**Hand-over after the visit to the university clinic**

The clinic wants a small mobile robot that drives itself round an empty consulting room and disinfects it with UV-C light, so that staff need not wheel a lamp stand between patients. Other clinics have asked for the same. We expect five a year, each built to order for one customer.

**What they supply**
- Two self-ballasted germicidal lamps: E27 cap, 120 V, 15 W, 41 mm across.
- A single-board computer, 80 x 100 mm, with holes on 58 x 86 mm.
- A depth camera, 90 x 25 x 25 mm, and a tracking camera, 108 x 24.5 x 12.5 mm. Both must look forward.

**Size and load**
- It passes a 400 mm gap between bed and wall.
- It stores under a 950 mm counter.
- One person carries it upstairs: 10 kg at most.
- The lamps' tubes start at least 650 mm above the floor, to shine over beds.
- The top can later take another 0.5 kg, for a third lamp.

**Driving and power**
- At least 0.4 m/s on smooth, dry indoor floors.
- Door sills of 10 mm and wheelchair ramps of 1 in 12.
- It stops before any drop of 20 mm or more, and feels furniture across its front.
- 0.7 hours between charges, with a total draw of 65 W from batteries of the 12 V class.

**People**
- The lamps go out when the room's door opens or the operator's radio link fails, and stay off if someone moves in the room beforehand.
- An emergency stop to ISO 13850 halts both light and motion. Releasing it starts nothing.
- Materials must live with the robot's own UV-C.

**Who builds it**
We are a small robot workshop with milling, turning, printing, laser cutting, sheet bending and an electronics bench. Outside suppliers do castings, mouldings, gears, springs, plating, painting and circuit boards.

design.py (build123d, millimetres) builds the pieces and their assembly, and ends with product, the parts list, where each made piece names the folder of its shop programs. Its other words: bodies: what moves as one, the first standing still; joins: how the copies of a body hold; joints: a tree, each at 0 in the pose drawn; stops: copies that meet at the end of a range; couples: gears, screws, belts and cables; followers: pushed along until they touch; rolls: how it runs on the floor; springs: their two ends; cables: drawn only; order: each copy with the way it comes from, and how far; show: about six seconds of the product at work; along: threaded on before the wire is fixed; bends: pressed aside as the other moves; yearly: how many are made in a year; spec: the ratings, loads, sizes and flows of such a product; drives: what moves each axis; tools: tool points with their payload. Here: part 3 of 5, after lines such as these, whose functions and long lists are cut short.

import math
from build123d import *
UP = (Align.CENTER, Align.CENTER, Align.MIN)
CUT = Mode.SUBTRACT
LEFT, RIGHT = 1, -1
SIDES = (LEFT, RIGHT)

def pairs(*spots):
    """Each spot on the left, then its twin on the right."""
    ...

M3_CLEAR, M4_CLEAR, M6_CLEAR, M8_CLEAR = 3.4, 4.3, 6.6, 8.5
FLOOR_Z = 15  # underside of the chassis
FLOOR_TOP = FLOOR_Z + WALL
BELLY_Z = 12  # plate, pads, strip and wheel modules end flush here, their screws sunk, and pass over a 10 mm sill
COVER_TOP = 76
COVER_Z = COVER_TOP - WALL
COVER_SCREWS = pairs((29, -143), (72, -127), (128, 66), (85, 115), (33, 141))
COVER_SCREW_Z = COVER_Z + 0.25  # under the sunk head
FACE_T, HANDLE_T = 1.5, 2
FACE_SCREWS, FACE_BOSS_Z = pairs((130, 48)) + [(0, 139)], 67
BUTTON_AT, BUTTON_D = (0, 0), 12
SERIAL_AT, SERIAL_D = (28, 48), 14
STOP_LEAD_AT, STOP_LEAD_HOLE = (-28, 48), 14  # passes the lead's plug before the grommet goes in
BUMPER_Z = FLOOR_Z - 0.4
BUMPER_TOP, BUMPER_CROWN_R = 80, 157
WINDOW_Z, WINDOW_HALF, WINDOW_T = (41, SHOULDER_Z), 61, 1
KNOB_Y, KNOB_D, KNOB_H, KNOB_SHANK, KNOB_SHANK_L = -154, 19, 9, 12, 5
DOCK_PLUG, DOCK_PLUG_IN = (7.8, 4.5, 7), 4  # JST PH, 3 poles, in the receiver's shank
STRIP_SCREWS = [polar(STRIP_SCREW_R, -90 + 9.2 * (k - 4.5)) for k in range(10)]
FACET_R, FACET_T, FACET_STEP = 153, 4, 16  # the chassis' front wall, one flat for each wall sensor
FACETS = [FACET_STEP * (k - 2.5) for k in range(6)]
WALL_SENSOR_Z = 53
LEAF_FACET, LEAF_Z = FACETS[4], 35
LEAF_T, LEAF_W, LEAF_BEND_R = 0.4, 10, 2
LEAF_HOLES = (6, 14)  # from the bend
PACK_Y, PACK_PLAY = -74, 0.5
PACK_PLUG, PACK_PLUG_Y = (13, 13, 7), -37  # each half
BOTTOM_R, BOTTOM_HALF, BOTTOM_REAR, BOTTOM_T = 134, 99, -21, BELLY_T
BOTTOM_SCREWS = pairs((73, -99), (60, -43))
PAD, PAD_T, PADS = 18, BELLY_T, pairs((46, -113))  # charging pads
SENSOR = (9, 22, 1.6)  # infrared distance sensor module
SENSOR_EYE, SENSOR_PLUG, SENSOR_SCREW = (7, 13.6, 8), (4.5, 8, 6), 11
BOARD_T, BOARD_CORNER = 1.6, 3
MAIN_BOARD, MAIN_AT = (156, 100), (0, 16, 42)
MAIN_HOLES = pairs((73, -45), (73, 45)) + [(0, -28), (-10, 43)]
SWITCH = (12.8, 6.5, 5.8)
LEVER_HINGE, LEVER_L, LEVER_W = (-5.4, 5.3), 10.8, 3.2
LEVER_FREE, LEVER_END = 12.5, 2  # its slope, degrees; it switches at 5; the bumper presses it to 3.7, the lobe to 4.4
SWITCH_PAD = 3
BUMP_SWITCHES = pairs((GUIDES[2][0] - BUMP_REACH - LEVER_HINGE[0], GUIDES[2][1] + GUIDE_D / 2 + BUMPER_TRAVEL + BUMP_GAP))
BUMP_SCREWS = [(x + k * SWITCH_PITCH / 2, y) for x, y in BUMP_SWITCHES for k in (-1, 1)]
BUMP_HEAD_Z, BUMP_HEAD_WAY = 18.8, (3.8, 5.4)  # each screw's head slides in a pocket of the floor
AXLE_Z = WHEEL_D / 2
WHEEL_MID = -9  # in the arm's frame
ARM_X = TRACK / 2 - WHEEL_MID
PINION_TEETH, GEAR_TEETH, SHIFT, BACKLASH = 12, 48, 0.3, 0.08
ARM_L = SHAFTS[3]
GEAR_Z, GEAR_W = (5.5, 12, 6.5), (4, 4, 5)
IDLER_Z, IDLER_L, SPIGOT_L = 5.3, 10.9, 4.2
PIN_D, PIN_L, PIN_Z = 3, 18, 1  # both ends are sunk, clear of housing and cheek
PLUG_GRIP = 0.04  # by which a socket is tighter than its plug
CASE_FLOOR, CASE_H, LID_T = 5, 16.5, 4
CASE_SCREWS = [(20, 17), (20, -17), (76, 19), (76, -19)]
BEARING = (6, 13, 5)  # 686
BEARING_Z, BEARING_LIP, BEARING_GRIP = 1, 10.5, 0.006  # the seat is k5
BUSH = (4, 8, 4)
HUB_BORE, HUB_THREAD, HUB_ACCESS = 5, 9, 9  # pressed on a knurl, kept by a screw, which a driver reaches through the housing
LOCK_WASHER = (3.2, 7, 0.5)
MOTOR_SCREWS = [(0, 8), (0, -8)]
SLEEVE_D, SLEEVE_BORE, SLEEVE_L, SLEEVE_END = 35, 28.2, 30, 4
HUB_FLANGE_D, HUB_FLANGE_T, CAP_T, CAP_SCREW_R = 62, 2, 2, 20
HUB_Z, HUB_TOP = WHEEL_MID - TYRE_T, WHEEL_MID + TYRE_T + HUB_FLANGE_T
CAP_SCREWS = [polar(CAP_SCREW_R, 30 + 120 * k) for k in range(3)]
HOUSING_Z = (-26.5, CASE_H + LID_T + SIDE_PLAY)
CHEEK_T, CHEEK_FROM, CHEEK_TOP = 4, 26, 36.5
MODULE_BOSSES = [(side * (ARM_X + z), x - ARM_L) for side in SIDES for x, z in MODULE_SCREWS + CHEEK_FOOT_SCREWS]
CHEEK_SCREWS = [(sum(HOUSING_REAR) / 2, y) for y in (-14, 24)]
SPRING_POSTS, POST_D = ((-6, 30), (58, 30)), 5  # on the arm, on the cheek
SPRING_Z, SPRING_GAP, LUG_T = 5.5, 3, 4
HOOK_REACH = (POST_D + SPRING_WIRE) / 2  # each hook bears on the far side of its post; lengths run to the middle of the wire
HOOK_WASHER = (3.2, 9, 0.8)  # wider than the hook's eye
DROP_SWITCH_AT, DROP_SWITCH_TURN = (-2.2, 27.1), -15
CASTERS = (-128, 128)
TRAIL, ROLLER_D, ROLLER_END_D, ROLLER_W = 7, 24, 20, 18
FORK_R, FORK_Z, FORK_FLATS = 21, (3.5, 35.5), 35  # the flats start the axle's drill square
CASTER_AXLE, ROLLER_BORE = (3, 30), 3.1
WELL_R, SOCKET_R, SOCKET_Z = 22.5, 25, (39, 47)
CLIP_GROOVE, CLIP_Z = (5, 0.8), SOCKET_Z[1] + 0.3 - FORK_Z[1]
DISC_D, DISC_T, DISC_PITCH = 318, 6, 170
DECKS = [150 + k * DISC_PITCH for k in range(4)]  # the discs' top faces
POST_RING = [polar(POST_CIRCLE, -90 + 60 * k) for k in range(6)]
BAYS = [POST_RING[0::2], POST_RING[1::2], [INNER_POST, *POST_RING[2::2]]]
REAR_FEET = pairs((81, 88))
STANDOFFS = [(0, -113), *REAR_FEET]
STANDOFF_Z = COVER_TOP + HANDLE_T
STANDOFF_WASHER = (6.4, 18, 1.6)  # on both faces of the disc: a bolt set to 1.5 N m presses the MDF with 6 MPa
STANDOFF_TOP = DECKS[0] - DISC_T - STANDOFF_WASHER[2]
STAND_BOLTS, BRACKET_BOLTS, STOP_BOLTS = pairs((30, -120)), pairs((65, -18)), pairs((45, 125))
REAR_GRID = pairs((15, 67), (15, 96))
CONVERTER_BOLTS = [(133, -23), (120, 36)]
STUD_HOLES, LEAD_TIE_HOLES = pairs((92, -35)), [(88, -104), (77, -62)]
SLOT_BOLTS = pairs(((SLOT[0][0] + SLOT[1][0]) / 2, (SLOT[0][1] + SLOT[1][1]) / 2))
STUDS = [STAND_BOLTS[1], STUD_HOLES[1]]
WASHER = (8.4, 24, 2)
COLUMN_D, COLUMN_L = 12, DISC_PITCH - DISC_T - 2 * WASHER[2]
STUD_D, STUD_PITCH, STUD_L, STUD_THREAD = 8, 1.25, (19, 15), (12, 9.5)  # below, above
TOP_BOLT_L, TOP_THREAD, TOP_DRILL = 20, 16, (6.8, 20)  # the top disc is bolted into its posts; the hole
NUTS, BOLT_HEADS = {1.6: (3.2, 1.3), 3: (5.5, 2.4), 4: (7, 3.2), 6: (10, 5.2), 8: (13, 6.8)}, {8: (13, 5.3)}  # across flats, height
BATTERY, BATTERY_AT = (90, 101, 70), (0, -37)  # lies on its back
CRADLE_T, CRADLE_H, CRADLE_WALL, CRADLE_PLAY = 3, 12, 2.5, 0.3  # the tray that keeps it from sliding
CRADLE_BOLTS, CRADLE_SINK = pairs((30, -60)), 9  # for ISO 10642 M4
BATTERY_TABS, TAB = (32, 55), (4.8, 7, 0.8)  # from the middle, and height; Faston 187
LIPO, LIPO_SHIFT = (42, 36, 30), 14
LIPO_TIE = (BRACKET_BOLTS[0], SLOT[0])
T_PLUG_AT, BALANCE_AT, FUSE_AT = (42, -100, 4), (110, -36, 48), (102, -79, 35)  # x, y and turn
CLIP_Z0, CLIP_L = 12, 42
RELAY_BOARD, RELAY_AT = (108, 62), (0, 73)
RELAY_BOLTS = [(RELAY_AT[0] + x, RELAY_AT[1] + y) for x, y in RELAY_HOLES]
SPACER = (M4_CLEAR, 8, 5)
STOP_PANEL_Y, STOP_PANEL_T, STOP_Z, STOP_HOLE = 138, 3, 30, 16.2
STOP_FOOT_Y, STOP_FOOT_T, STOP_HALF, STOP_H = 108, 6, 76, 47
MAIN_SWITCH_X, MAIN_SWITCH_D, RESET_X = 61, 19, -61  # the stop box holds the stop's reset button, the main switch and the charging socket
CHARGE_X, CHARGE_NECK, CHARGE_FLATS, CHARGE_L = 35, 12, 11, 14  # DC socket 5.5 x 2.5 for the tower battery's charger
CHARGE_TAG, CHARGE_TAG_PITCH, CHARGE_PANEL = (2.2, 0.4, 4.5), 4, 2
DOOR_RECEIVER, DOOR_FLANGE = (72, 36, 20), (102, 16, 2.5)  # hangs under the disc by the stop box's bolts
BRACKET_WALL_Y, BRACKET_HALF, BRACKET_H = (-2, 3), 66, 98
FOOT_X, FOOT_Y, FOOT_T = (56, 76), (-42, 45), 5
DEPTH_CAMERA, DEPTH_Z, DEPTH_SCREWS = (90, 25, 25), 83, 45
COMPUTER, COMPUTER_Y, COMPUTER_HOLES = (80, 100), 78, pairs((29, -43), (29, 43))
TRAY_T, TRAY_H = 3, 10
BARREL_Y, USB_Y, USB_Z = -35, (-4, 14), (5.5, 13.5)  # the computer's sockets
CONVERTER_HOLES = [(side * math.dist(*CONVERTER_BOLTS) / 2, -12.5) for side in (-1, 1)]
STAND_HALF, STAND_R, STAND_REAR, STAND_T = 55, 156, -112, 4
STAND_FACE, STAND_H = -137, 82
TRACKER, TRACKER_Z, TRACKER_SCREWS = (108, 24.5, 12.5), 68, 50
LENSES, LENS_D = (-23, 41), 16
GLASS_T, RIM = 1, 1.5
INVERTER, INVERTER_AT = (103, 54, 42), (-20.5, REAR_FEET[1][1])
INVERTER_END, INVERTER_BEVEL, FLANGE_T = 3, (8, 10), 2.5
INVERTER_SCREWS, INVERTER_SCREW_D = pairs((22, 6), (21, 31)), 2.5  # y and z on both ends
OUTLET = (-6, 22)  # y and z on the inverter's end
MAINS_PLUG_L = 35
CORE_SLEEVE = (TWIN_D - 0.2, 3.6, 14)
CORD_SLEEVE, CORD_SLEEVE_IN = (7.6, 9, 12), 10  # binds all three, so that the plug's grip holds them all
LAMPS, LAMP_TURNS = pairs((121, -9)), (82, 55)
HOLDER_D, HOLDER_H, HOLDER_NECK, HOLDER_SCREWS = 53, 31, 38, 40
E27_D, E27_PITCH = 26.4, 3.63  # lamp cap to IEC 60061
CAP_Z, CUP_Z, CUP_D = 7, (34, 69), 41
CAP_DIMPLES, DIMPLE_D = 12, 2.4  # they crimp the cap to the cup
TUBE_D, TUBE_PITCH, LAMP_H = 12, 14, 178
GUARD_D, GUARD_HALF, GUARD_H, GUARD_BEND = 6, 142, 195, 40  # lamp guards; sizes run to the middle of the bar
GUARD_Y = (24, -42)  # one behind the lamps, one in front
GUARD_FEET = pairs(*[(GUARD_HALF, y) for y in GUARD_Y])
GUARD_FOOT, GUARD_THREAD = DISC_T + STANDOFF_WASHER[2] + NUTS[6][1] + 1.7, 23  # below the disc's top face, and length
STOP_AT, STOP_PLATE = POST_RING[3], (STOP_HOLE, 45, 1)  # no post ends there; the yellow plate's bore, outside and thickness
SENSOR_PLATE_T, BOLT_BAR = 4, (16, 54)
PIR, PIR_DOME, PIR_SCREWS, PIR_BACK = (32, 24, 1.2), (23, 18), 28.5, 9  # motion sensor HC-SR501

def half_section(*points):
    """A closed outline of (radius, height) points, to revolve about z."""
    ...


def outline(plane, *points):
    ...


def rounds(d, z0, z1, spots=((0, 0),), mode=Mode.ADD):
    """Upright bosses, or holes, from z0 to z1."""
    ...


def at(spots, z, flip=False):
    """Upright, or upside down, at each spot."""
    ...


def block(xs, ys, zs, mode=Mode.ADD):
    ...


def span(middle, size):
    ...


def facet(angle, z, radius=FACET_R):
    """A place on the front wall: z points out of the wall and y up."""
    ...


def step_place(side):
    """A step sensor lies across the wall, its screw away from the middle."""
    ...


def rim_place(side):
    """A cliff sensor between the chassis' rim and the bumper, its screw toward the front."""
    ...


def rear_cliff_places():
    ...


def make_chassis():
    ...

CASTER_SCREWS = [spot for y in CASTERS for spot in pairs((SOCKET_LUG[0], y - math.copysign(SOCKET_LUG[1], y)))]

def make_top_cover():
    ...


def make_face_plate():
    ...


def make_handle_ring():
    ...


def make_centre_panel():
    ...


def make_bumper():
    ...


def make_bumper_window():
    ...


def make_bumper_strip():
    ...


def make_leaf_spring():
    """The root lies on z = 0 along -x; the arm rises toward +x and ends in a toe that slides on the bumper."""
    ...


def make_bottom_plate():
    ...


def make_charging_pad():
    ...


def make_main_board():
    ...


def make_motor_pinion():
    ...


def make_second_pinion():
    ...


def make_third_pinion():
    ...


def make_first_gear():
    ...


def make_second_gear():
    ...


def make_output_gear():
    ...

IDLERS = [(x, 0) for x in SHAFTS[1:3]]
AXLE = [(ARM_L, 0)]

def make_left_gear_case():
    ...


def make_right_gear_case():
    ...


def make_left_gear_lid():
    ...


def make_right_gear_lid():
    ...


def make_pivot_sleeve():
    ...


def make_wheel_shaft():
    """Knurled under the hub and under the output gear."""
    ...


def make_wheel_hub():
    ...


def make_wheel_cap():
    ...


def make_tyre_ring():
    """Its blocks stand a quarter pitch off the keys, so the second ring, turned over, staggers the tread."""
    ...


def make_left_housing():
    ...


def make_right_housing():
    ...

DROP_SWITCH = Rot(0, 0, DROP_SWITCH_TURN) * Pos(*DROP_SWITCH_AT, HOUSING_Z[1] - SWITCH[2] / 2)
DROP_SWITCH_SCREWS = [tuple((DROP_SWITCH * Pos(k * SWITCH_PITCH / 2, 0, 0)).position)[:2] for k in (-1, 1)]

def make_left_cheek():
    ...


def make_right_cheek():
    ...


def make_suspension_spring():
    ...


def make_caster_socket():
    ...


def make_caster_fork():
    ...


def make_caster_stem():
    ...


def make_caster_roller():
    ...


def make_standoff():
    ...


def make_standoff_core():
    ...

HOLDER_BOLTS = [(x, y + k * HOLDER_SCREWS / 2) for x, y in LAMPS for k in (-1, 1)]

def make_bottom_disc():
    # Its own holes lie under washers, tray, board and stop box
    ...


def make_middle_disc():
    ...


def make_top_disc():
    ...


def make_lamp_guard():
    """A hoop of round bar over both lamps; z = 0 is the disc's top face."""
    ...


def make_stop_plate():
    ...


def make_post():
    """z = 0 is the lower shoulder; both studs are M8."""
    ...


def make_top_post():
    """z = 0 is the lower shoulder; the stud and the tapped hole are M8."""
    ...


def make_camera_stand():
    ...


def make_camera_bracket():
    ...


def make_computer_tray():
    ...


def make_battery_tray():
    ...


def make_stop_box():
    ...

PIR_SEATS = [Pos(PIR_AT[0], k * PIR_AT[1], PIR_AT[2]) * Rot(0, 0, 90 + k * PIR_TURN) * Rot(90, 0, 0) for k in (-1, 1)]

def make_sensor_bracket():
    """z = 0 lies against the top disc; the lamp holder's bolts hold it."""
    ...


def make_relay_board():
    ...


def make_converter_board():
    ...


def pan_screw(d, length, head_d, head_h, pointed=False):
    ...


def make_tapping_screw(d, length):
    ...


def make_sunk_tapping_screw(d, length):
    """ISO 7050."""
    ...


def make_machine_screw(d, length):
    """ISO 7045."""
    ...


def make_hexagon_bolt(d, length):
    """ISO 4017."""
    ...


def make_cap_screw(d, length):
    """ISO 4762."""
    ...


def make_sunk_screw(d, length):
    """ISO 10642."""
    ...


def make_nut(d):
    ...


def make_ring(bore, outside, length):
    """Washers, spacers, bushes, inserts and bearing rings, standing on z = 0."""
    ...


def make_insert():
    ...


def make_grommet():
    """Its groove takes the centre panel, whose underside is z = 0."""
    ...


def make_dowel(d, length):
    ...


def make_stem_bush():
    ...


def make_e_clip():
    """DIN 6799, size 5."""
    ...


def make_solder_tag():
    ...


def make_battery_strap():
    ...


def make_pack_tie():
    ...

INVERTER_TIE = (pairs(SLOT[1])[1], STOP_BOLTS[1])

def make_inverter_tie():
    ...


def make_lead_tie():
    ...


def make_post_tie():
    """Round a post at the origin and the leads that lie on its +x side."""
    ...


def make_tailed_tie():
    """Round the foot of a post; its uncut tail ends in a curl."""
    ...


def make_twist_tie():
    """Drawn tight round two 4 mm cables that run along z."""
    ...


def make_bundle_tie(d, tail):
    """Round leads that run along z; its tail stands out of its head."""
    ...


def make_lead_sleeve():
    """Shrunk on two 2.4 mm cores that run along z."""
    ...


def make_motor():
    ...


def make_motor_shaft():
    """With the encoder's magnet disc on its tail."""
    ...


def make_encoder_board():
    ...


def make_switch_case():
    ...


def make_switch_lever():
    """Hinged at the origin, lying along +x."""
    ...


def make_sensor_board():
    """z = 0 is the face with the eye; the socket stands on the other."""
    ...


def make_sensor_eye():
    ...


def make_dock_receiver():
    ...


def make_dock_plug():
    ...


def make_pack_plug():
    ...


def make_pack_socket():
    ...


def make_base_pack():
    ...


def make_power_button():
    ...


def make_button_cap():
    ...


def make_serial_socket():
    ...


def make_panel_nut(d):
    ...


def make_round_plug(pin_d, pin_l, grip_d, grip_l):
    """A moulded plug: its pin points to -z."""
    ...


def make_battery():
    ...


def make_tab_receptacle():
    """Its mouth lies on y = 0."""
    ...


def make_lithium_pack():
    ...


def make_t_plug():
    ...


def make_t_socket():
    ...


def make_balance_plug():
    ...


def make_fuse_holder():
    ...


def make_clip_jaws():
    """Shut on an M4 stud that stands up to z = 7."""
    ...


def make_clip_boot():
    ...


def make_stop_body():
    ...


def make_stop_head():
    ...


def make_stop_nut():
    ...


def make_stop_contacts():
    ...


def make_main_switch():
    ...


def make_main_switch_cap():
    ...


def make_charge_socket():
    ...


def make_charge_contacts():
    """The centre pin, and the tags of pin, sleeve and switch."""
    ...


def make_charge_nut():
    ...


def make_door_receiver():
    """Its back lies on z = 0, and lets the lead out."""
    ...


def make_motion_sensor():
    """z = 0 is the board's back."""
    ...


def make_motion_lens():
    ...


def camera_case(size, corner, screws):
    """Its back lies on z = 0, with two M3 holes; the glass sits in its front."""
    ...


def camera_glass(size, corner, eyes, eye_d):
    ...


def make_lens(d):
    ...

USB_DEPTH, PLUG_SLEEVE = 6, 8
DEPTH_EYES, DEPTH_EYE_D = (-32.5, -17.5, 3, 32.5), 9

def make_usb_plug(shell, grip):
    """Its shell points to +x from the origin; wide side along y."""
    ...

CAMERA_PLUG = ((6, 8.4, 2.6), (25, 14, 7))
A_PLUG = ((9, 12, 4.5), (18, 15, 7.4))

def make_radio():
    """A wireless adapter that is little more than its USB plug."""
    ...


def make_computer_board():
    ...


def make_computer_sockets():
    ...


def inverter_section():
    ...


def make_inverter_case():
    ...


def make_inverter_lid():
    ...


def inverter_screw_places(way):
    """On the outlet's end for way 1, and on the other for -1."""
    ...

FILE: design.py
def make_inverter_input_end():
    end, bolt = -INVERTER[0] / 2, REAR_FEET[1][0] - INVERTER_AT[0]
    with BuildPart() as cap:
        extrude(outline(Plane.YZ.offset(end), *inverter_section()), INVERTER_END, dir=(1, 0, 0))
        with Locations(*inverter_screw_places(-1)):
            Hole(INVERTER_SCREW_D / 2, INVERTER_END)
        with BuildSketch():
            with Locations((end - 7, 0)):
                RectangleRounded(18, INVERTER[1] - 4, 6)
            with Locations((bolt, -17), (bolt, 17)):
                SlotOverall(9, 4.5, rotation=90, mode=CUT)
            with Locations((bolt, 0)):
                Circle(M4_CLEAR / 2, mode=CUT)
        extrude(amount=FLANGE_T)
    return cap.part


def make_inverter_outlet_end():
    end = INVERTER[0] / 2
    with BuildPart() as cap:
        extrude(outline(Plane.YZ.offset(end), *inverter_section()), INVERTER_END, dir=(-1, 0, 0))
        with Locations(*inverter_screw_places(1)):
            Hole(INVERTER_SCREW_D / 2, INVERTER_END)
        for k in (-1, 1):
            block((end - INVERTER_END, end), span(OUTLET[0], 6.4), span(OUTLET[1] + k * 6.35, 1.5 - PLUG_GRIP), CUT)  # NEMA 1-15
    return cap.part


def make_mains_plug():
    with BuildPart() as plug:
        with BuildSketch(Plane.XZ) as side:
            half = [(0, 14), (15, 14), (21, 8), (MAINS_PLUG_L, 6.5)]
            Polygon(*[(x, -z) for x, z in half], *half[::-1], align=None)
        extrude(amount=9, both=True)
        fillet(plug.edges().filter_by(Axis.Y, reverse=True).filter_by(Axis.Z, reverse=True), 3)
        for k in (-1, 1):
            block((-INVERTER_END, 0), span(0, 6.4), span(k * 6.35, 1.5))
        with Locations(Location((MAINS_PLUG_L, 0, 0), (0, 90, 0))):
            Hole((CORD_SLEEVE[1] - PLUG_GRIP) / 2, CORD_SLEEVE_IN)  # cord grip
    return plug.part


def make_lamp_holder():
    r, neck = HOLDER_D / 2, HOLDER_NECK / 2
    with BuildPart() as holder:
        revolve(half_section((4, 0), (r, 0), (r, 15.5), (r - 0.6, 16), (r, 16.5), (r, 20), (neck + 1, 25), (neck, 25.5), (neck, HOLDER_H - 0.6),
                             (neck - 0.6, HOLDER_H),
                             (16, HOLDER_H), (16, 26), (E27_D / 2 + 0.5, 26), (E27_D / 2 + 0.5, CAP_Z - 1.5), (4, CAP_Z - 1.5)), Axis.Z)
        rounds(4, 0, 12, [(0, k * HOLDER_SCREWS / 2) for k in (-1, 1)], CUT)
    return holder.part


def make_holder_shell():
    with BuildPart() as shell:
        rounds(E27_D + 1 + PLUG_GRIP, CAP_Z - 1.5, 26)
        rounds(E27_D, CAP_Z, 26, mode=CUT)
    return shell.part


def make_lamp_cap():
    with BuildPart() as cap:
        revolve(half_section((0, CAP_Z), (5, CAP_Z), (E27_D / 2, CAP_Z + 5), (E27_D / 2, CUP_Z[0]), (0, CUP_Z[0])), Axis.Z)
        with PolarLocations(E27_D / 2, CAP_DIMPLES, start_angle=15):
            with Locations(Location((-1, 0, CUP_Z[0] - 1.6), (0, 90, 0))):
                Cone(0.2, DIMPLE_D / 2, 1, align=UP, mode=CUT)
    return cap.part


def make_lamp_cup():
    (low, top), r = CUP_Z, CUP_D / 2
    with BuildPart() as cup:
        with BuildSketch(Plane.XZ):
            with BuildLine():
                ThreePointArc((E27_D / 2, low), (r - 2.2, low + 9), (r - 0.3, low + 22))
                Polyline((r - 0.3, low + 22), (r - 0.3, top - 6), (r, top - 5.5), (r, top - 1.5), (r - 1.5, top), (0, top), (0, top - 2),
                         (r - 2, top - 2), (r - 2, low + 22))
                ThreePointArc((r - 2, low + 22), (r - 3.9, low + 9.5), (E27_D / 2 - 1.5, low + 1.5))
                Polyline((E27_D / 2 - 1.5, low + 1.5), (E27_D / 2 - 1.5, low), (E27_D / 2, low))
            make_face()
        revolve(axis=Axis.Z)
    return cup.part

def make_lamp_ballast():
    deck = CUP_Z[1] - 9
    with BuildPart() as ballast:
        rounds(CUP_D - 4, deck, deck + 1.2)
        block((-11, 1), span(0, 13), (deck - 12, deck))  # choke
        rounds(8, deck - 18, deck, [(7, 0)])  # capacitor
    return ballast.part


def make_lamp_tube():
    """One U of quartz; its legs stand on z = 0."""
    half, high = TUBE_PITCH / 2, LAMP_H - CUP_Z[1] - TUBE_PITCH / 2 - TUBE_D / 2
    with BuildPart() as tube:
        with BuildLine(Plane.XZ) as path:
            Line((-half, 0), (-half, high))
            ThreePointArc((-half, high), (0, high + half), (half, high))
            Line((half, high), (half, 0))
        with BuildSketch():
            with Locations((-half, 0)):
                Circle(TUBE_D / 2)
                Circle(TUBE_D / 2 - 1, mode=CUT)
        sweep(path=path.line)
    return tube.part


def make_lamp_electrode():
    with BuildPart() as electrode:
        rounds(4, 0, 4)
        rounds(0.8, 4, 15, [(-1.5, 0), (1.5, 0)])
        block(span(0, 5), span(0, 1.4), (14, 15.4))
    return electrode.part


# ================================================================ Places

def turned_at(x, y, turn, z):
    return Location((x, y, z), (0, 0, turn))


def arm_frame(side):
    return Location(Plane((side * ARM_X, -ARM_L, AXLE_Z), x_dir=(0, 1, 0), z_dir=(side, 0, 0)))


def in_arms(spots, z, flip=False, turn=0):
    """Places in the left module, then the same in the right."""
    return [arm_frame(side) * Location((x, side * y, z), (0, 0, side * turn)) * Rot(180 * flip, 0, 0) for side in SIDES for x, y in spots]


def arm_point(side, x, y, z):
    return [side * (ARM_X + z), x - ARM_L, AXLE_Z + y]


def drop_switch(side):
    x, y, z = DROP_SWITCH.position
    return arm_frame(side) * Location((x, side * y, z), (0, 0, side * DROP_SWITCH_TURN)) * Rot(180 * (side == LEFT), 0, 0)


def lever(switch, slope):
    return switch * Location((*LEVER_HINGE, 0), (0, 0, slope))


def midway(a, b, z):
    """Halfway from a to b, with x toward b."""
    return turned_at((a[0] + b[0]) / 2, (a[1] + b[1]) / 2, math.degrees(math.atan2(b[1] - a[1], b[0] - a[0])), z)


def point(place, x=0, y=0, z=0):
    return [round(v, 2) for v in (place * Pos(x, y, z)).position]


ORIGIN, PIVOT = Location(), [(0, 0)]
HALF_TOOTH = 180 / GEAR_TEETH
DROP_SWITCHES = [drop_switch(side) for side in SIDES]
BUMP_PLACES = [turned_at(x, y, 180, FLOOR_TOP + SWITCH_PAD + SWITCH[2] / 2) * Rot(0, 180 * (x > 0), 0) for x, y in BUMP_SWITCHES]  # hinges inboard
CLIFF_PLACES = rear_cliff_places() + [rim_place(side) for side in SIDES]
STEP_PLACES = [step_place(side) for side in SIDES]
WALL_PLACES = [facet(angle, WALL_SENSOR_Z, FACET_R + SENSOR[2]) * Rot(0, 180, 0) for angle in FACETS]
LEAF_PLACES = [facet(side * LEAF_FACET, LEAF_Z) * Rot(0, 0, 180 * (side == LEFT)) for side in SIDES]
SPRING_PLACES = [place * Pos(-HOOK_REACH, 0, 0) * Rot(0, 90, 0) * Rot(0, 0, side * 90)
                 for place, side in zip(in_arms(SPRING_POSTS[:1], SPRING_Z), SIDES)]
DOCK_PLUG_PLACE = Pos(0, KNOB_Y, BUMPER_TOP - KNOB_SHANK_L + DOCK_PLUG_IN)
PACK_PLUG_PLACE = Pos(0, PACK_PLUG_Y, FLOOR_Z)
CASTER_PLACES = [Pos(0, y, 0) for y in CASTERS]
SOCKET_PLACES = [turned_at(0, y, 180 * (y > 0), 0) for y in CASTERS]
MAIN_PLACE = Pos(*MAIN_AT)
POSTS = [(spot, deck) for bay, deck in zip(BAYS, DECKS) for spot in bay]
LOWER_POSTS = POSTS[:-len(BAYS[2])]
WASHER_Z = (0, -DISC_T - WASHER[2], WASHER[2] + COLUMN_L)  # under a post, over its lower nut and on its upper shoulder
LIPO_PLACE = midway(*LIPO_TIE, DECKS[0]) * Location((0, -LIPO_SHIFT, 0), (0, 0, -90))
RELAY_PLACE = Pos(*RELAY_AT, DECKS[0] + SPACER[2])
CHARGE_PLACE, MAIN_SWITCH_PLACE, RESET_PLACE = (Location((x, STOP_PANEL_Y, DECKS[0] + STOP_Z), (-90, 0, 0))
                                                for x in (CHARGE_X, MAIN_SWITCH_X, RESET_X))
STOP_PLACE = Pos(*STOP_AT, DECKS[3] + STOP_PLATE[2])
RECEPTACLE_PLACES = [Pos(BATTERY_AT[0] + side * BATTERY_TABS[0], BATTERY_AT[1] + BATTERY[1] / 2, DECKS[0] + CRADLE_T + BATTERY_TABS[1])
                     for side in SIDES]
CONVERTER_PLACE = midway(*CONVERTER_BOLTS, DECKS[1] + SPACER[2]) * Pos(0, -CONVERTER_HOLES[0][1], 0)
COMPUTER_PLACE = Pos(0, COMPUTER_Y, DECKS[1] + TRAY_H)
USB_PLACES = [COMPUTER_PLACE * Pos(-COMPUTER[0] / 2, y, z) for y, z in ((USB_Y[0], USB_Z[0]), (USB_Y[1], USB_Z[0]), (USB_Y[1], USB_Z[1]))]
RADIO_PLACE = COMPUTER_PLACE * Pos(-COMPUTER[0] / 2, USB_Y[0], USB_Z[1])
BARREL_PLACE = COMPUTER_PLACE * Location((-COMPUTER[0] / 2, BARREL_Y, 7.5), (0, -90, 0))
DEPTH_PLACE = Location((0, BRACKET_WALL_Y[0], DECKS[1] + DEPTH_Z), (90, 0, 0))
TRACKER_PLACE = Location((0, STAND_FACE, DECKS[2] + TRACKER_Z), (90, 0, 0))
INVERTER_PLACE = Pos(*INVERTER_AT, DECKS[2])
CORD_PLACE = INVERTER_PLACE * Location((INVERTER[0] / 2 + MAINS_PLUG_L - CORD_SLEEVE_IN, *OUTLET), (0, 90, 0))
GRIP_PLACES = [turned_at(x, y, 180 * (x < 0), DECKS[3] - DISC_T) for x, y in LAMPS]
PIR_PLACES = [place * seat for place in GRIP_PLACES for seat in PIR_SEATS]
LAMP_PLACES = [turned_at(x, y, turn, DECKS[3]) for (x, y), turn in zip(LAMPS, LAMP_TURNS)]
CLIP_PLACE = Pos(*STUDS[0], DECKS[0] + CLIP_Z0)
POST_TIES = [turned_at(*POST_RING[2], -100, DECKS[2] + 46), turned_at(*POST_RING[1], 60, DECKS[1] + 22),
             turned_at(*POST_RING[1], 60, DECKS[1] + 136) * Rot(180, 0, 0)]
TWISTS = [(-68, 2, DECKS[2] + 27.5), (-107, 58, DECKS[1] + 20), (-27, 12, DECKS[2] + 16)]
TWIST_TIES = [Location(Plane(spot, x_dir=across, z_dir=along))
              for spot, across, along in zip(TWISTS, ((-1, 1, 0), (-1, 0, 0), (0, 1, 0)), ((1, 1, 0), (0, 1, 0), (1, 0, -0.45)))]
CORD_TIE = Location(Plane((78, 79, DECKS[2] + 22.5), x_dir=(0, 0, 1), z_dir=(1, -0.3, 0)))
PACK_LEAD_TIE = Location(Plane((110, -2, DECKS[0] + 18), x_dir=(0, 0, 1), z_dir=(1, -0.6, 0)))
LEAD_SLEEVE = Location(Plane((74, -88, DECKS[0] + 4.25), x_dir=(0, 0, 1), z_dir=(-1, -1, 0)))
CORE_SLEEVE_PLACE = Location(Plane((61.5, 72, DECKS[2] + 48.5), x_dir=(0, 1, 0), z_dir=(-2, 0, 2.3)))

if __name__ == "__main__":
    screw, short_screw, long_screw = (make_tapping_screw(2.9, length) for length in (9.5, 6.5, 13))
    small_screw, sensor_screw, switch_screw = make_tapping_screw(2.2, 9.5), make_tapping_screw(2.2, 6.5), make_tapping_screw(1.9, 9.5)
    sunk_screw = make_sunk_tapping_screw(2.9, 13)
    m3_screw, m4_bolt, m4_long, m4_stud = make_machine_screw(3, 8), make_machine_screw(4, 16), make_machine_screw(4, 20), make_machine_screw(4, 25)
    m3_nut, m4_nut, m8_nut, lock_washer, washer = make_nut(3), make_nut(4), make_nut(8), make_ring(*LOCK_WASHER), make_ring(*WASHER)
    switch_case, switch_lever, sensor_board, sensor_eye = make_switch_case(), make_switch_lever(), make_sensor_board(), make_sensor_eye()
    hook_washer, standoff_washer = make_ring(*HOOK_WASHER), make_ring(*STANDOFF_WASHER)
    button, button_cap, button_nut = make_power_button(), make_button_cap(), make_panel_nut(BUTTON_D)
    tyre, spacer, camera_plug, a_plug = make_tyre_ring(), make_ring(*SPACER), make_usb_plug(*CAMERA_PLUG), make_usb_plug(*A_PLUG)

    def each(part, places):
        return [place * part for place in places]

    assembly = Compound(children=[
        # Base shell
        ORIGIN * make_chassis(),  # Chassis-1
        ORIGIN * make_top_cover(),  # Top cover-1
        *each(long_screw, at(COVER_SCREWS, COVER_SCREW_Z)),  # Cover screw
        *each(make_insert(), at(STANDOFFS, COVER_TOP)),  # Tower insert
        Pos(0, 0, COVER_TOP) * make_face_plate(),  # Face plate-1
        *each(screw, at(FACE_SCREWS, COVER_TOP + FACE_T)),  # Face screw
        Pos(0, 0, COVER_TOP) * make_handle_ring(),  # Handle ring-1
        Pos(0, 0, COVER_TOP) * make_centre_panel(),  # Centre panel-1
        Pos(*BUTTON_AT, COVER_TOP + FACE_T) * button,  # Power button-1
        Pos(*BUTTON_AT, COVER_TOP + FACE_T) * button_cap,  # Button cap-1
        Pos(*BUTTON_AT, COVER_Z) * button_nut,  # Button nut-1
        Pos(*SERIAL_AT, COVER_TOP + FACE_T) * make_serial_socket(),  # Serial socket-1
        Pos(*SERIAL_AT, COVER_Z) * make_panel_nut(SERIAL_D),  # Serial nut-1
        Pos(*SERIAL_AT, COVER_TOP + FACE_T + 2) * make_round_plug(9.5, 8, 12, 28),  # Serial plug-1
        Pos(*STOP_LEAD_AT, COVER_TOP) * make_grommet(),  # Grommet-1
        Pos(0, 0, FLOOR_Z - BOTTOM_T) * make_bottom_plate(),  # Bottom plate-1
        *each(sunk_screw, at(BOTTOM_SCREWS, BELLY_Z, flip=True)),  # Bottom screw
        Pos(0, PACK_Y, FLOOR_Z) * make_base_pack(),  # Base battery-1
        PACK_PLUG_PLACE * make_pack_plug(),  # Pack plug-1
        PACK_PLUG_PLACE * make_pack_socket(),  # Pack socket-1
        *each(make_charging_pad(), at(PADS, FLOOR_Z - PAD_T, flip=True)),  # Charging pad
        *each(make_sunk_screw(3, 12), at(PADS, FLOOR_Z - PAD_T, flip=True)),  # Pad screw
        *each(make_solder_tag(), [turned_at(x, y, 180 * (x > 0), FLOOR_TOP) for x, y in PADS]),  # Pad tag
        *each(lock_washer, at(PADS, FLOOR_TOP + 0.4)),  # Pad washer
        *each(m3_nut, at(PADS, FLOOR_TOP + 0.4 + LOCK_WASHER[2])),  # Pad nut
        MAIN_PLACE * make_main_board(),  # Main board-1
        *each(screw, [MAIN_PLACE * place for place in at(MAIN_HOLES, BOARD_T)]),  # Board screw
        # Sensors and bumper
        *each(sensor_board, CLIFF_PLACES),  # Cliff sensor
        *each(sensor_eye, CLIFF_PLACES),  # Cliff eye
        *each(sensor_screw, [place * Pos(0, SENSOR_SCREW, SENSOR[2]) for place in CLIFF_PLACES]),  # Cliff screw
        *each(sensor_board, WALL_PLACES),  # Wall sensor
        *each(sensor_eye, WALL_PLACES),  # Wall eye
        *each(sensor_screw, [place * Location((0, SENSOR_SCREW, 0), (180, 0, 0)) for place in WALL_PLACES]),  # Wall screw
        *each(sensor_board, STEP_PLACES),  # Step sensor
        *each(sensor_eye, STEP_PLACES),  # Step eye
        *each(sensor_screw, [place * Location((0, SENSOR_SCREW, 0), (180, 0, 0)) for place in STEP_PLACES]),  # Step screw
        ORIGIN * make_bumper(),  # Bumper-1
        Pos(0, 0, WINDOW_Z[0] + 0.2) * make_bumper_window(),  # Bumper window-1
        Pos(0, KNOB_Y, BUMPER_TOP) * make_dock_receiver(),  # Dock receiver-1
        DOCK_PLUG_PLACE * make_dock_plug(),  # Dock plug-1
        Pos(0, 0, BUMPER_Z) * make_bumper_strip(),  # Bumper strip-1
        *each(make_sunk_tapping_screw(2.2, 13), at(STRIP_SCREWS, BELLY_Z, flip=True)),  # Strip screw
        *each(make_leaf_spring(), LEAF_PLACES),  # Leaf spring
        *each(short_screw, [place * Pos(-x, 0, LEAF_T) for place in LEAF_PLACES for x in LEAF_HOLES]),  # Leaf screw
        *each(switch_case, BUMP_PLACES),  # Bump switch
        *each(switch_lever, [lever(place, LEVER_FREE) for place in BUMP_PLACES]),  # Bump lever
        *each(make_machine_screw(1.6, 10), at(BUMP_SCREWS, BUMP_HEAD_Z, flip=True)),  # Bump screw
        *each(make_nut(1.6), at(BUMP_SCREWS, FLOOR_TOP + SWITCH_PAD + SWITCH[2])),  # Bump nut
        # Wheel modules
        arm_frame(LEFT) * make_left_housing(),  # Left housing-1
        arm_frame(RIGHT) * make_right_housing(),  # Right housing-1
        *each(sunk_screw, at(MODULE_BOSSES, BELLY_Z, flip=True)),  # Module screw
        arm_frame(LEFT) * make_left_cheek(),  # Left cheek-1
        arm_frame(RIGHT) * make_right_cheek(),  # Right cheek-1
        *each(long_screw, in_arms(CHEEK_SCREWS, HOUSING_Z[1] + CHEEK_T)),  # Cheek screw
        *each(switch_case, DROP_SWITCHES),  # Drop switch
        *each(switch_lever, [lever(place, LEVER_FREE) for place in DROP_SWITCHES]),  # Drop lever
        *each(make_machine_screw(1.6, 12), in_arms(DROP_SWITCH_SCREWS, HOUSING_Z[1] + CHEEK_T)),  # Drop screw
        *each(make_nut(1.6), in_arms(DROP_SWITCH_SCREWS, HOUSING_Z[1] - SWITCH[2], flip=True)),  # Drop nut
        *each(make_suspension_spring(), SPRING_PLACES),  # Suspension spring
        *each(hook_washer, in_arms(SPRING_POSTS[:1], LUG_T + SPRING_GAP)),  # Arm post washer
        *each(short_screw, in_arms(SPRING_POSTS[:1], LUG_T + SPRING_GAP + HOOK_WASHER[2])),  # Arm post screw
        *each(hook_washer, in_arms(SPRING_POSTS[1:], LUG_T, flip=True)),  # Cheek post washer
        *each(screw, in_arms(SPRING_POSTS[1:], LUG_T - HOOK_WASHER[2], flip=True)),  # Cheek post screw
        arm_frame(LEFT) * make_left_gear_case(),  # Left gear case-1
        arm_frame(RIGHT) * make_right_gear_case(),  # Right gear case-1
        arm_frame(LEFT) * Pos(0, 0, CASE_H) * make_left_gear_lid(),  # Left gear lid-1
        arm_frame(RIGHT) * Pos(0, 0, CASE_H) * make_right_gear_lid(),  # Right gear lid-1
        *each(small_screw, in_arms(CASE_SCREWS, CASE_H + LID_T / 2)),  # Lid screw
        *each(make_pivot_sleeve(), in_arms(PIVOT, 0)),  # Pivot sleeve
        *each(make_motor(), in_arms(PIVOT, -SLEEVE_END)),  # Motor
        *each(make_motor_shaft(), in_arms(PIVOT, -SLEEVE_END)),  # Motor shaft
        *each(make_encoder_board(), in_arms(PIVOT, -SLEEVE_END)),  # Encoder board
        *each(make_cap_screw(2.5, 12), in_arms(MOTOR_SCREWS, CASE_FLOOR)),  # Motor screw
        *each(make_motor_pinion(), in_arms(PIVOT, GEAR_Z[0])),  # Motor pinion
        *each(make_dowel(PIN_D, PIN_L), in_arms(IDLERS, PIN_Z)),  # Gear pin
        *each(make_first_gear(), in_arms(IDLERS[:1], GEAR_Z[0], turn=HALF_TOOTH)),  # First gear
        *each(make_second_pinion(), in_arms(IDLERS[:1], IDLER_Z + SPIGOT_L)),  # Second pinion
        *each(make_second_gear(), in_arms(IDLERS[1:], GEAR_Z[1] + GEAR_W[1], flip=True, turn=HALF_TOOTH)),  # Second gear
        *each(make_third_pinion(), in_arms(IDLERS[1:], GEAR_Z[1], flip=True)),  # Third pinion
        *each(make_output_gear(), in_arms(AXLE, GEAR_Z[2], turn=HALF_TOOTH)),  # Output gear
        *each(make_wheel_shaft(), in_arms(AXLE, 0)),  # Wheel shaft
        *each(make_ring(8.7, *BEARING[1:]), in_arms(AXLE, BEARING_Z)),  # Bearing outer ring
        *each(make_ring(BEARING[0], 8.2, BEARING[2]), in_arms(AXLE, BEARING_Z)),  # Bearing inner ring
        *each(make_ring(*BUSH), in_arms(AXLE, CASE_H)),  # Shaft bush
        *each(make_wheel_hub(), in_arms(AXLE, 0)),  # Wheel hub
        *each(lock_washer, in_arms(AXLE, HUB_Z, flip=True)),  # Hub washer
        *each(m3_screw, in_arms(AXLE, HUB_Z - LOCK_WASHER[2], flip=True)),  # Hub screw
        *each(tyre, in_arms(AXLE, WHEEL_MID) + in_arms(AXLE, WHEEL_MID, flip=True)),  # Tyre ring
        *each(make_wheel_cap(), in_arms(AXLE, HUB_Z - CAP_T)),  # Wheel cap
        *each(small_screw, [place * screw_place for place in in_arms(AXLE, 0) for screw_place in at(CAP_SCREWS, HUB_Z - CAP_T, flip=True)]),  # Cap screw
        # Casters
        *each(make_caster_socket(), SOCKET_PLACES),  # Caster socket
        *each(screw, at(CASTER_SCREWS, FLOOR_Z, flip=True)),  # Caster screw
        *each(make_stem_bush(), at([(0, y) for y in CASTERS], SOCKET_Z[0], flip=True)),  # Stem bush
        *each(make_caster_stem(), [place * Pos(0, 0, FORK_Z[1]) for place in CASTER_PLACES]),  # Caster stem
        *each(make_e_clip(), [place * Pos(0, 0, FORK_Z[1] + CLIP_Z + 0.05) for place in CASTER_PLACES]),  # Stem clip
        *each(make_caster_fork(), CASTER_PLACES),  # Caster fork
        *each(make_dowel(*CASTER_AXLE), [place * Location((-CASTER_AXLE[1] / 2, TRAIL, ROLLER_D / 2), (0, 90, 0)) for place in CASTER_PLACES]),  # Caster axle
        *each(make_caster_roller(), [place * Location((0, TRAIL, ROLLER_D / 2), (0, 90, 0)) for place in CASTER_PLACES]),  # Caster roller
        # Tower
        *each(make_standoff(), at(STANDOFFS, STANDOFF_Z)),  # Standoff
        *each(make_standoff_core(), at(STANDOFFS, COVER_TOP)),  # Standoff core
        *each(standoff_washer, at(STANDOFFS, DECKS[0]) + at(STANDOFFS, STANDOFF_TOP)),  # Standoff washer
        *each(make_cap_screw(6, 90), at(STANDOFFS, DECKS[0] + STANDOFF_WASHER[2])),  # Standoff bolt
        Pos(0, 0, DECKS[0] - DISC_T) * make_bottom_disc(),  # Bottom disc-1
        *each(make_middle_disc(), [Pos(0, 0, deck - DISC_T) for deck in DECKS[1:3]]),  # Middle disc
        Pos(0, 0, DECKS[3] - DISC_T) * make_top_disc(),  # Top disc-1
        *each(make_post(), [Pos(*spot, deck + WASHER[2]) for spot, deck in LOWER_POSTS]),  # Post
        *each(make_top_post(), at(BAYS[2], DECKS[2] + WASHER[2])),  # Top post
        *each(washer, [Pos(*spot, deck + z) for z in WASHER_Z for spot, deck in POSTS]),  # Post washer
        *each(m8_nut, [Pos(*spot, deck + WASHER_Z[1] - NUTS[8][1]) for spot, deck in POSTS]),  # Lower nut
        *each(m8_nut, [Pos(*spot, deck + DISC_PITCH) for spot, deck in LOWER_POSTS]),  # Upper nut
        *each(make_hexagon_bolt(STUD_D, TOP_BOLT_L), [turned_at(x, y, 10, DECKS[3]) for x, y in BAYS[2]]),  # Top bolt
        # First disc
        Pos(0, 0, DECKS[0]) * make_battery_tray(),  # Battery tray-1
        *each(make_sunk_screw(4, 16), at(CRADLE_BOLTS, DECKS[0] + CRADLE_T)),  # Battery tray bolt
        *each(m4_nut, at(CRADLE_BOLTS, DECKS[0] - DISC_T, flip=True)),  # Battery tray nut
        Pos(*BATTERY_AT, DECKS[0] + CRADLE_T) * make_battery(),  # Tower battery-1
        *each(make_tab_receptacle(), RECEPTACLE_PLACES),  # Tab receptacle
        turned_at(0, 0, 90, DECKS[0]) * make_battery_strap(),  # Battery strap-1
        LIPO_PLACE * make_lithium_pack(),  # Lithium pack-1
        midway(*LIPO_TIE, DECKS[0]) * make_pack_tie(),  # Pack tie-1
        midway(*LEAD_TIE_HOLES, DECKS[0]) * make_lead_tie(),  # Lead tie-1
        PACK_LEAD_TIE * make_bundle_tie(4.6, 2),  # Pack lead tie-1
        LEAD_SLEEVE * make_lead_sleeve(),  # Lead sleeve-1
        turned_at(*T_PLUG_AT, DECKS[0]) * make_t_plug(),  # T plug-1
        turned_at(*T_PLUG_AT, DECKS[0]) * make_t_socket(),  # T socket-1
        turned_at(*BALANCE_AT, DECKS[0]) * make_balance_plug(),  # Balance plug-1
        turned_at(*FUSE_AT, DECKS[0]) * make_fuse_holder(),  # Fuse holder-1
        *each(m4_stud, at(STUDS, DECKS[0] - DISC_T, flip=True)),  # Stud
        *each(m4_nut, at(STUDS, DECKS[0])),  # Stud nut
        CLIP_PLACE * make_clip_jaws(),  # Clip jaws-1
        CLIP_PLACE * make_clip_boot(),  # Clip boot-1
        RELAY_PLACE * make_relay_board(),  # Relay board-1
        *each(spacer, at(RELAY_BOLTS, DECKS[0])),  # Relay spacer
        *each(m4_long, at(RELAY_BOLTS, DECKS[0] + SPACER[2] + BOARD_T)),  # Relay bolt
        *each(m4_nut, at(RELAY_BOLTS, DECKS[0] - DISC_T, flip=True)),  # Relay nut
        Pos(0, 0, DECKS[0]) * make_stop_box(),  # Stop box-1
        Pos(0, STOP_BOLTS[0][1], DECKS[0] - DISC_T) * make_door_receiver(),  # Door receiver-1
        *each(m4_long, at(STOP_BOLTS, DECKS[0] + STOP_FOOT_T)),  # Stop bolt
        *each(m4_nut, at(STOP_BOLTS, DECKS[0] - DISC_T - DOOR_FLANGE[2], flip=True)),  # Stop box nut
        MAIN_SWITCH_PLACE * make_main_switch(),  # Main switch-1
        MAIN_SWITCH_PLACE * make_main_switch_cap(),  # Main switch cap-1
        MAIN_SWITCH_PLACE * Pos(0, 0, -STOP_PANEL_T) * make_panel_nut(MAIN_SWITCH_D),  # Main switch nut-1
        CHARGE_PLACE * make_charge_socket(),  # Charge socket-1
        CHARGE_PLACE * make_charge_contacts(),  # Charge contacts-1
        CHARGE_PLACE * Pos(0, 0, CHARGE_PANEL - STOP_PANEL_T) * make_charge_nut(),  # Charge nut-1
        RESET_PLACE * button,  # Reset button-1
        RESET_PLACE * button_cap,  # Reset cap-1
        RESET_PLACE * Pos(0, 0, -STOP_PANEL_T) * button_nut,  # Reset nut-1
        # Second disc
        Pos(0, 0, DECKS[1]) * make_camera_bracket(),  # Camera bracket-1
        *each(m4_bolt, at(BRACKET_BOLTS + SLOT_BOLTS, DECKS[1] - DISC_T, flip=True)),  # Bracket bolt
        *each(m4_nut, at(BRACKET_BOLTS + SLOT_BOLTS, DECKS[1] + FOOT_T)),  # Bracket nut
        DEPTH_PLACE * camera_case(DEPTH_CAMERA, 10, DEPTH_SCREWS),  # Depth camera-1
        DEPTH_PLACE * camera_glass(DEPTH_CAMERA, 10, DEPTH_EYES, DEPTH_EYE_D),  # Depth glass-1

        *each(make_lens(DEPTH_EYE_D), [DEPTH_PLACE * Pos(x, 0, DEPTH_CAMERA[2] - GLASS_T) for x in DEPTH_EYES]),  # Depth lens
        *each(m3_screw, [DEPTH_PLACE * place for place in at(pairs((DEPTH_SCREWS / 2, 0)), BRACKET_WALL_Y[0] - BRACKET_WALL_Y[1], flip=True)]),  # Depth screw
        DEPTH_PLACE * Pos(-DEPTH_CAMERA[0] / 2, 0, USB_DEPTH) * camera_plug,  # Depth plug-1
        Pos(0, 0, DECKS[1]) * make_computer_tray(),  # Computer tray-1
        *each(m4_bolt, at(REAR_GRID, DECKS[1] + TRAY_T)),  # Tray bolt
        *each(m4_nut, at(REAR_GRID, DECKS[1] - DISC_T, flip=True)),  # Tray nut
        COMPUTER_PLACE * make_computer_board(),  # Computer-1
        COMPUTER_PLACE * make_computer_sockets(),  # Computer sockets-1
        *each(small_screw, [COMPUTER_PLACE * place for place in at(COMPUTER_HOLES, BOARD_T)]),  # Computer screw
        *each(a_plug, USB_PLACES),  # USB plug
        RADIO_PLACE * make_radio(),  # Radio-1
        BARREL_PLACE * make_round_plug(5.5, 9, 9, 26),  # Barrel plug-1
        CONVERTER_PLACE * make_converter_board(),  # Converter board-1
        *each(spacer, at(CONVERTER_BOLTS, DECKS[1])),  # Converter spacer
        *each(m4_long, at(CONVERTER_BOLTS, DECKS[1] + SPACER[2] + BOARD_T)),  # Converter bolt
        *each(m4_nut, at(CONVERTER_BOLTS, DECKS[1] - DISC_T, flip=True)),  # Converter nut
        # Third disc
        Pos(0, 0, DECKS[2]) * make_camera_stand(),  # Camera stand-1
        *each(m4_bolt, at(STAND_BOLTS, DECKS[2] - DISC_T, flip=True)),  # Stand bolt
        *each(m4_nut, at(STAND_BOLTS, DECKS[2] + STAND_T)),  # Stand nut
        TRACKER_PLACE * camera_case(TRACKER, 4.5, TRACKER_SCREWS),  # Tracking camera-1
        TRACKER_PLACE * camera_glass(TRACKER, 4.5, LENSES, LENS_D),  # Tracking glass-1
        *each(make_lens(LENS_D), [TRACKER_PLACE * Pos(x, 0, TRACKER[2] - GLASS_T) for x in LENSES]),  # Tracking lens
        *each(m3_screw, [TRACKER_PLACE * place for place in at(pairs((TRACKER_SCREWS / 2, 0)), -STAND_T, flip=True)]),  # Tracking screw
        TRACKER_PLACE * Pos(-TRACKER[0] / 2, 0, USB_DEPTH) * camera_plug,  # Tracking plug-1
        INVERTER_PLACE * make_inverter_case(),  # Inverter-1
        INVERTER_PLACE * make_inverter_lid(),  # Inverter lid-1
        INVERTER_PLACE * make_inverter_input_end(),  # Inverter input end-1
        INVERTER_PLACE * make_inverter_outlet_end(),  # Inverter outlet end-1
        *each(pan_screw(INVERTER_SCREW_D, INVERTER_END, 4.5, 1.8),
              [INVERTER_PLACE * place for way in SIDES for place in inverter_screw_places(way)]),  # Inverter screw
        Pos(*REAR_FEET[1], DECKS[2] + FLANGE_T) * m4_bolt,  # Inverter bolt-1
        Pos(*REAR_FEET[1], DECKS[2] - DISC_T - 1.6) * make_ring(4.3, 12, 1.6),  # Inverter washer-1
        Location((*REAR_FEET[1], DECKS[2] - DISC_T - 1.6), (180, 0, 0)) * m4_nut,  # Inverter nut-1
        turned_at(INVERTER_TIE[1][0], 0, 90, DECKS[2]) * make_inverter_tie(),  # Inverter tie-1
        INVERTER_PLACE * Pos(INVERTER[0] / 2, *OUTLET) * make_mains_plug(),  # Mains plug-1
        CORD_PLACE * make_ring(*CORD_SLEEVE),  # Cord sleeve-1
        CORE_SLEEVE_PLACE * make_ring(*CORE_SLEEVE),  # Core sleeve-1
        *each(make_post_tie(), POST_TIES),  # Post tie
        turned_at(*POST_RING[2], 10, DECKS[2] + WASHER[2]) * make_tailed_tie(),  # Tailed tie-1
        *each(make_twist_tie(), TWIST_TIES),  # Twist tie
        CORD_TIE * make_bundle_tie(7.2, 9),  # Cord tie-1
        # Top disc
        *each(make_lamp_holder(), at(LAMPS, DECKS[3])),  # Lamp holder
        *each(make_holder_shell(), at(LAMPS, DECKS[3])),  # Holder shell
        *each(make_sensor_bracket(), GRIP_PLACES),  # Sensor bracket
        *each(m4_long, at(HOLDER_BOLTS, DECKS[3] - DISC_T - SENSOR_PLATE_T, flip=True)),  # Holder bolt
        Pos(*STOP_AT, DECKS[3]) * make_stop_plate(),  # Stop plate-1
        STOP_PLACE * make_stop_body(),  # Stop button-1
        STOP_PLACE * make_stop_head(),  # Stop head-1
        STOP_PLACE * make_stop_nut(),  # Stop ring-1
        STOP_PLACE * make_stop_contacts(),  # Stop contacts-1
        *each(make_lamp_guard(), [Pos(0, y, DECKS[3]) for y in GUARD_Y]),  # Lamp guard
        *each(standoff_washer, at(GUARD_FEET, DECKS[3]) + at(GUARD_FEET, DECKS[3] - DISC_T - STANDOFF_WASHER[2])),  # Guard washer
        *each(make_nut(6), at(GUARD_FEET, DECKS[3] + STANDOFF_WASHER[2])
              + at(GUARD_FEET, DECKS[3] - DISC_T - STANDOFF_WASHER[2], flip=True)),  # Guard nut
        *each(make_motion_sensor(), PIR_PLACES),  # Motion sensor
        *each(make_motion_lens(), PIR_PLACES),  # Motion lens
        *each(switch_screw, [place * spot for place in PIR_PLACES for spot in at(pairs((PIR_SCREWS / 2, 0)), PIR[2])]),  # Motion screw
        *each(make_lamp_cap(), LAMP_PLACES),  # Lamp cap
        *each(make_lamp_cup(), LAMP_PLACES),  # Lamp cup
        *each(make_lamp_ballast(), LAMP_PLACES),  # Lamp ballast
        *each(make_lamp_tube(), [place * Pos(0, k * TUBE_PITCH / 2, CUP_Z[1]) for place in LAMP_PLACES for k in (-1, 1)]),  # Lamp tube
        *each(make_lamp_electrode(), [place * Pos(-TUBE_PITCH / 2, k * TUBE_PITCH / 2, CUP_Z[1]) for place in LAMP_PLACES for k in (-1, 1)]),  # Lamp electrode
    ])


# ================================================================ Product

def made(folder, material, finish, **more):
    return {"folder": folder, "material": material, "finish": finish, **more}


def bought(name, finish=None, material=None, grams=None, **more):
    return {key: value for key, value in {"bought": name, "finish": finish, "material": material, "grams": grams,
                                          **more}.items() if value is not None}


def thread(male, d, pitch, start, end):
    return {"male": male, "d": d, "pitch": pitch, "from": list(start), "to": list(end)}


def copies(name, count, group=1):
    """The group-th run of count copies."""
    return [f"{name}-{k + 1}" for k in range(count * (group - 1), count * group)]


def one(number, *names):
    return [f"{name}-{number}" for name in names]


BLACK, GREY, WHITE, BLUE, GLOSS = "#17181a plastic", "#737b85 plastic", "#e6ebf5 plastic", "#1d6fc4 plastic", "#060607 plastic"
DISC_PAINT, ACETAL, AL = "#262d35 paint", "acetal (POM)", "aluminium 6061-T6"
MOTOR = "brushed DC motor 385, 12 V, 9500 rpm, 0.008 N m, knurled shaft, with two-channel Hall encoder"
MICROSWITCH = "subminiature microswitch with lever, 13 x 6, 3 A"
NEAR_SENSOR = "infrared distance sensor module GP2Y0D805, pulsed and triangulating, switches at 50 mm, 5 V 5 mA"
STEP_SENSOR = "infrared distance sensor module GP2Y0D810, pulsed and triangulating, switches at 100 mm, 5 V 5 mA"
FAR_SENSOR = "infrared distance sensor module GP2Y0D815, pulsed and triangulating, switches at 150 mm, 5 V 5 mA"
MOTION_UNIT = "passive infrared motion sensor module HC-SR501, 110 degrees, 7 m, 5 V"
MAIN_SWITCH_UNIT, PACK_PLUG_UNIT = "latching push switch 19 mm, changeover, 24 V 5 A, with its nut", "latching plug and socket Micro-Fit, 3 poles, 5 A"
CHARGE_UNIT = "DC barrel socket, panel 5.5 x 2.5, M12, 24 V 5 A"
STOP_BUTTON = "emergency stop button 16 mm, for panels up to 7 mm, aluminium collar and 30 mm head, twist release, 2 NC, 5 A"
DEPTH_UNIT, TRACKER_UNIT = "colour and depth camera D435, USB, 5 V 0.7 A", "stereo tracking camera T265, USB, 5 V 0.3 A"
COMPUTER_UNIT = "single-board computer Jetson Nano with heat sink, 5 V 10 W"
INVERTER_UNIT = "inverter 12 V to 120 V, 150 W, isolated, with overload and thermal cut-out"
HOLDER_UNIT, LAMP_UNIT = "batten lamp holder E27, 250 V 4 A", "self-ballasted germicidal UV-C lamp E27, 120 V 15 W, 254 nm"
CLIP_UNIT, T_UNIT, SERIAL_UNIT = "crocodile clip, insulated 35 mm, 5 A", "T plug and socket, 2 poles, 25 A", "mini-DIN panel socket, 7 pins"
BUTTON_UNIT = "sealed push button 12 mm, momentary, 1 A, with its nut"
POST_THREADS = [thread(True, STUD_D, STUD_PITCH, (0, 0, -STUD_L[0]), (0, 0, STUD_THREAD[0] - STUD_L[0])),
                thread(True, STUD_D, STUD_PITCH, (0, 0, COLUMN_L + STUD_L[1]), (0, 0, COLUMN_L + STUD_L[1] - STUD_THREAD[1]))]

PIECES = {
    "Chassis": made("chassis", "PETG", BLACK),
    "Top cover": made("top_cover", "PETG", BLACK),
    "Face plate": made("face_plate", "acrylic", GLOSS),
    "Handle ring": made("handle_ring", "acrylic", "#1e2023 plastic"),
    "Centre panel": made("centre_panel", "acrylic", GLOSS),
    "Bottom plate": made("bottom_plate", "ABS", BLACK),
    "Charging pad": made("charging_pad", "brass C260", "nickel"),
    "Main board": made("main_board", "FR4", "green"),
    "Bumper": made("bumper", "PETG", "#2b3037 plastic"),
    "Bumper window": made("bumper_window", "acrylic", "#131211 plastic"),  # a black grade that passes infrared
    "Bumper strip": made("bumper_strip", "PETG", BLACK),
    "Leaf spring": made("leaf_spring", "stainless spring steel 301", "stainless steel", flexible=True),
    "Left housing": made("left_housing", "PETG", BLACK),
    "Right housing": made("right_housing", "PETG", BLACK),
    "Left cheek": made("left_cheek", "PETG", BLACK),
    "Right cheek": made("right_cheek", "PETG", BLACK),
    "Suspension spring": made("suspension_spring", "stainless steel 304", "stainless steel"),
    "Left gear case": made("left_gear_case", "PETG", BLACK),
    "Right gear case": made("right_gear_case", "PETG", BLACK),
    "Left gear lid": made("left_gear_lid", "PETG", BLACK),
    "Right gear lid": made("right_gear_lid", "PETG", BLACK),
    "Pivot sleeve": made("pivot_sleeve", ACETAL, "white plastic"),
    "Motor pinion": made("motor_pinion", "PA6", "white plastic"),
    "Second pinion": made("second_pinion", "brass C360", "brass"),
    "Third pinion": made("third_pinion", "brass C360", "brass"),
    "First gear": made("first_gear", ACETAL, "white plastic"),
    "Second gear": made("second_gear", ACETAL, "white plastic"),
    "Output gear": made("output_gear", ACETAL, "white plastic"),
    "Wheel shaft": made("wheel_shaft", "stainless steel 303", "stainless steel",
                        threads=[thread(False, 3, 0.5, (0, 0, HUB_Z), (0, 0, HUB_Z + HUB_THREAD))]),
    "Wheel hub": made("wheel_hub", "PETG", BLACK),
    "Wheel cap": made("wheel_cap", "ABS", BLACK),
    "Tyre ring": made("tyre_ring", "rubber NR", "black rubber"),
    "Caster socket": made("caster_socket", "PETG", BLACK),
    "Caster stem": made("caster_stem", "stainless steel 303", "stainless steel"),
    "Caster fork": made("caster_fork", "PETG", BLACK),
    "Caster roller": made("caster_roller", ACETAL, "#303234 plastic"),
    "Standoff": made("standoff", "PETG", BLUE),
    "Standoff core": made("standoff_core", "stainless steel 304", "stainless steel"),
    "Bottom disc": made("bottom_disc", "MDF", DISC_PAINT),
    "Middle disc": made("middle_disc", "MDF", DISC_PAINT),
    "Top disc": made("top_disc", "MDF", DISC_PAINT),
    "Post": made("post", AL, "aluminium", threads=POST_THREADS),
    "Top post": made("top_post", AL, "aluminium",
                     threads=[POST_THREADS[0], thread(False, STUD_D, STUD_PITCH, (0, 0, COLUMN_L), (0, 0, COLUMN_L - TOP_THREAD))]),
    "Relay board": made("relay_board", "FR4", "blue"),
    "Converter board": made("converter_board", "FR4", "blue"),
    "Lamp guard": made("lamp_guard", AL, "aluminium",
                       threads=[thread(True, GUARD_D, 1, (side * GUARD_HALF, 0, -GUARD_FOOT), (side * GUARD_HALF, 0, GUARD_THREAD - GUARD_FOOT))
                                for side in SIDES]),
    "Stop plate": made("stop_plate", AL, "#f0c010 paint"),
    "Stop box": made("stop_box", "ASA", GREY),
    "Battery tray": made("battery_tray", "ASA", BLACK),
    "Sensor bracket": made("sensor_bracket", "ASA", BLACK),
    "Camera bracket": made("camera_bracket", "ASA", GREY),
    "Computer tray": made("computer_tray", "ASA", GREY),
    "Camera stand": made("camera_stand", "ASA", GREY),
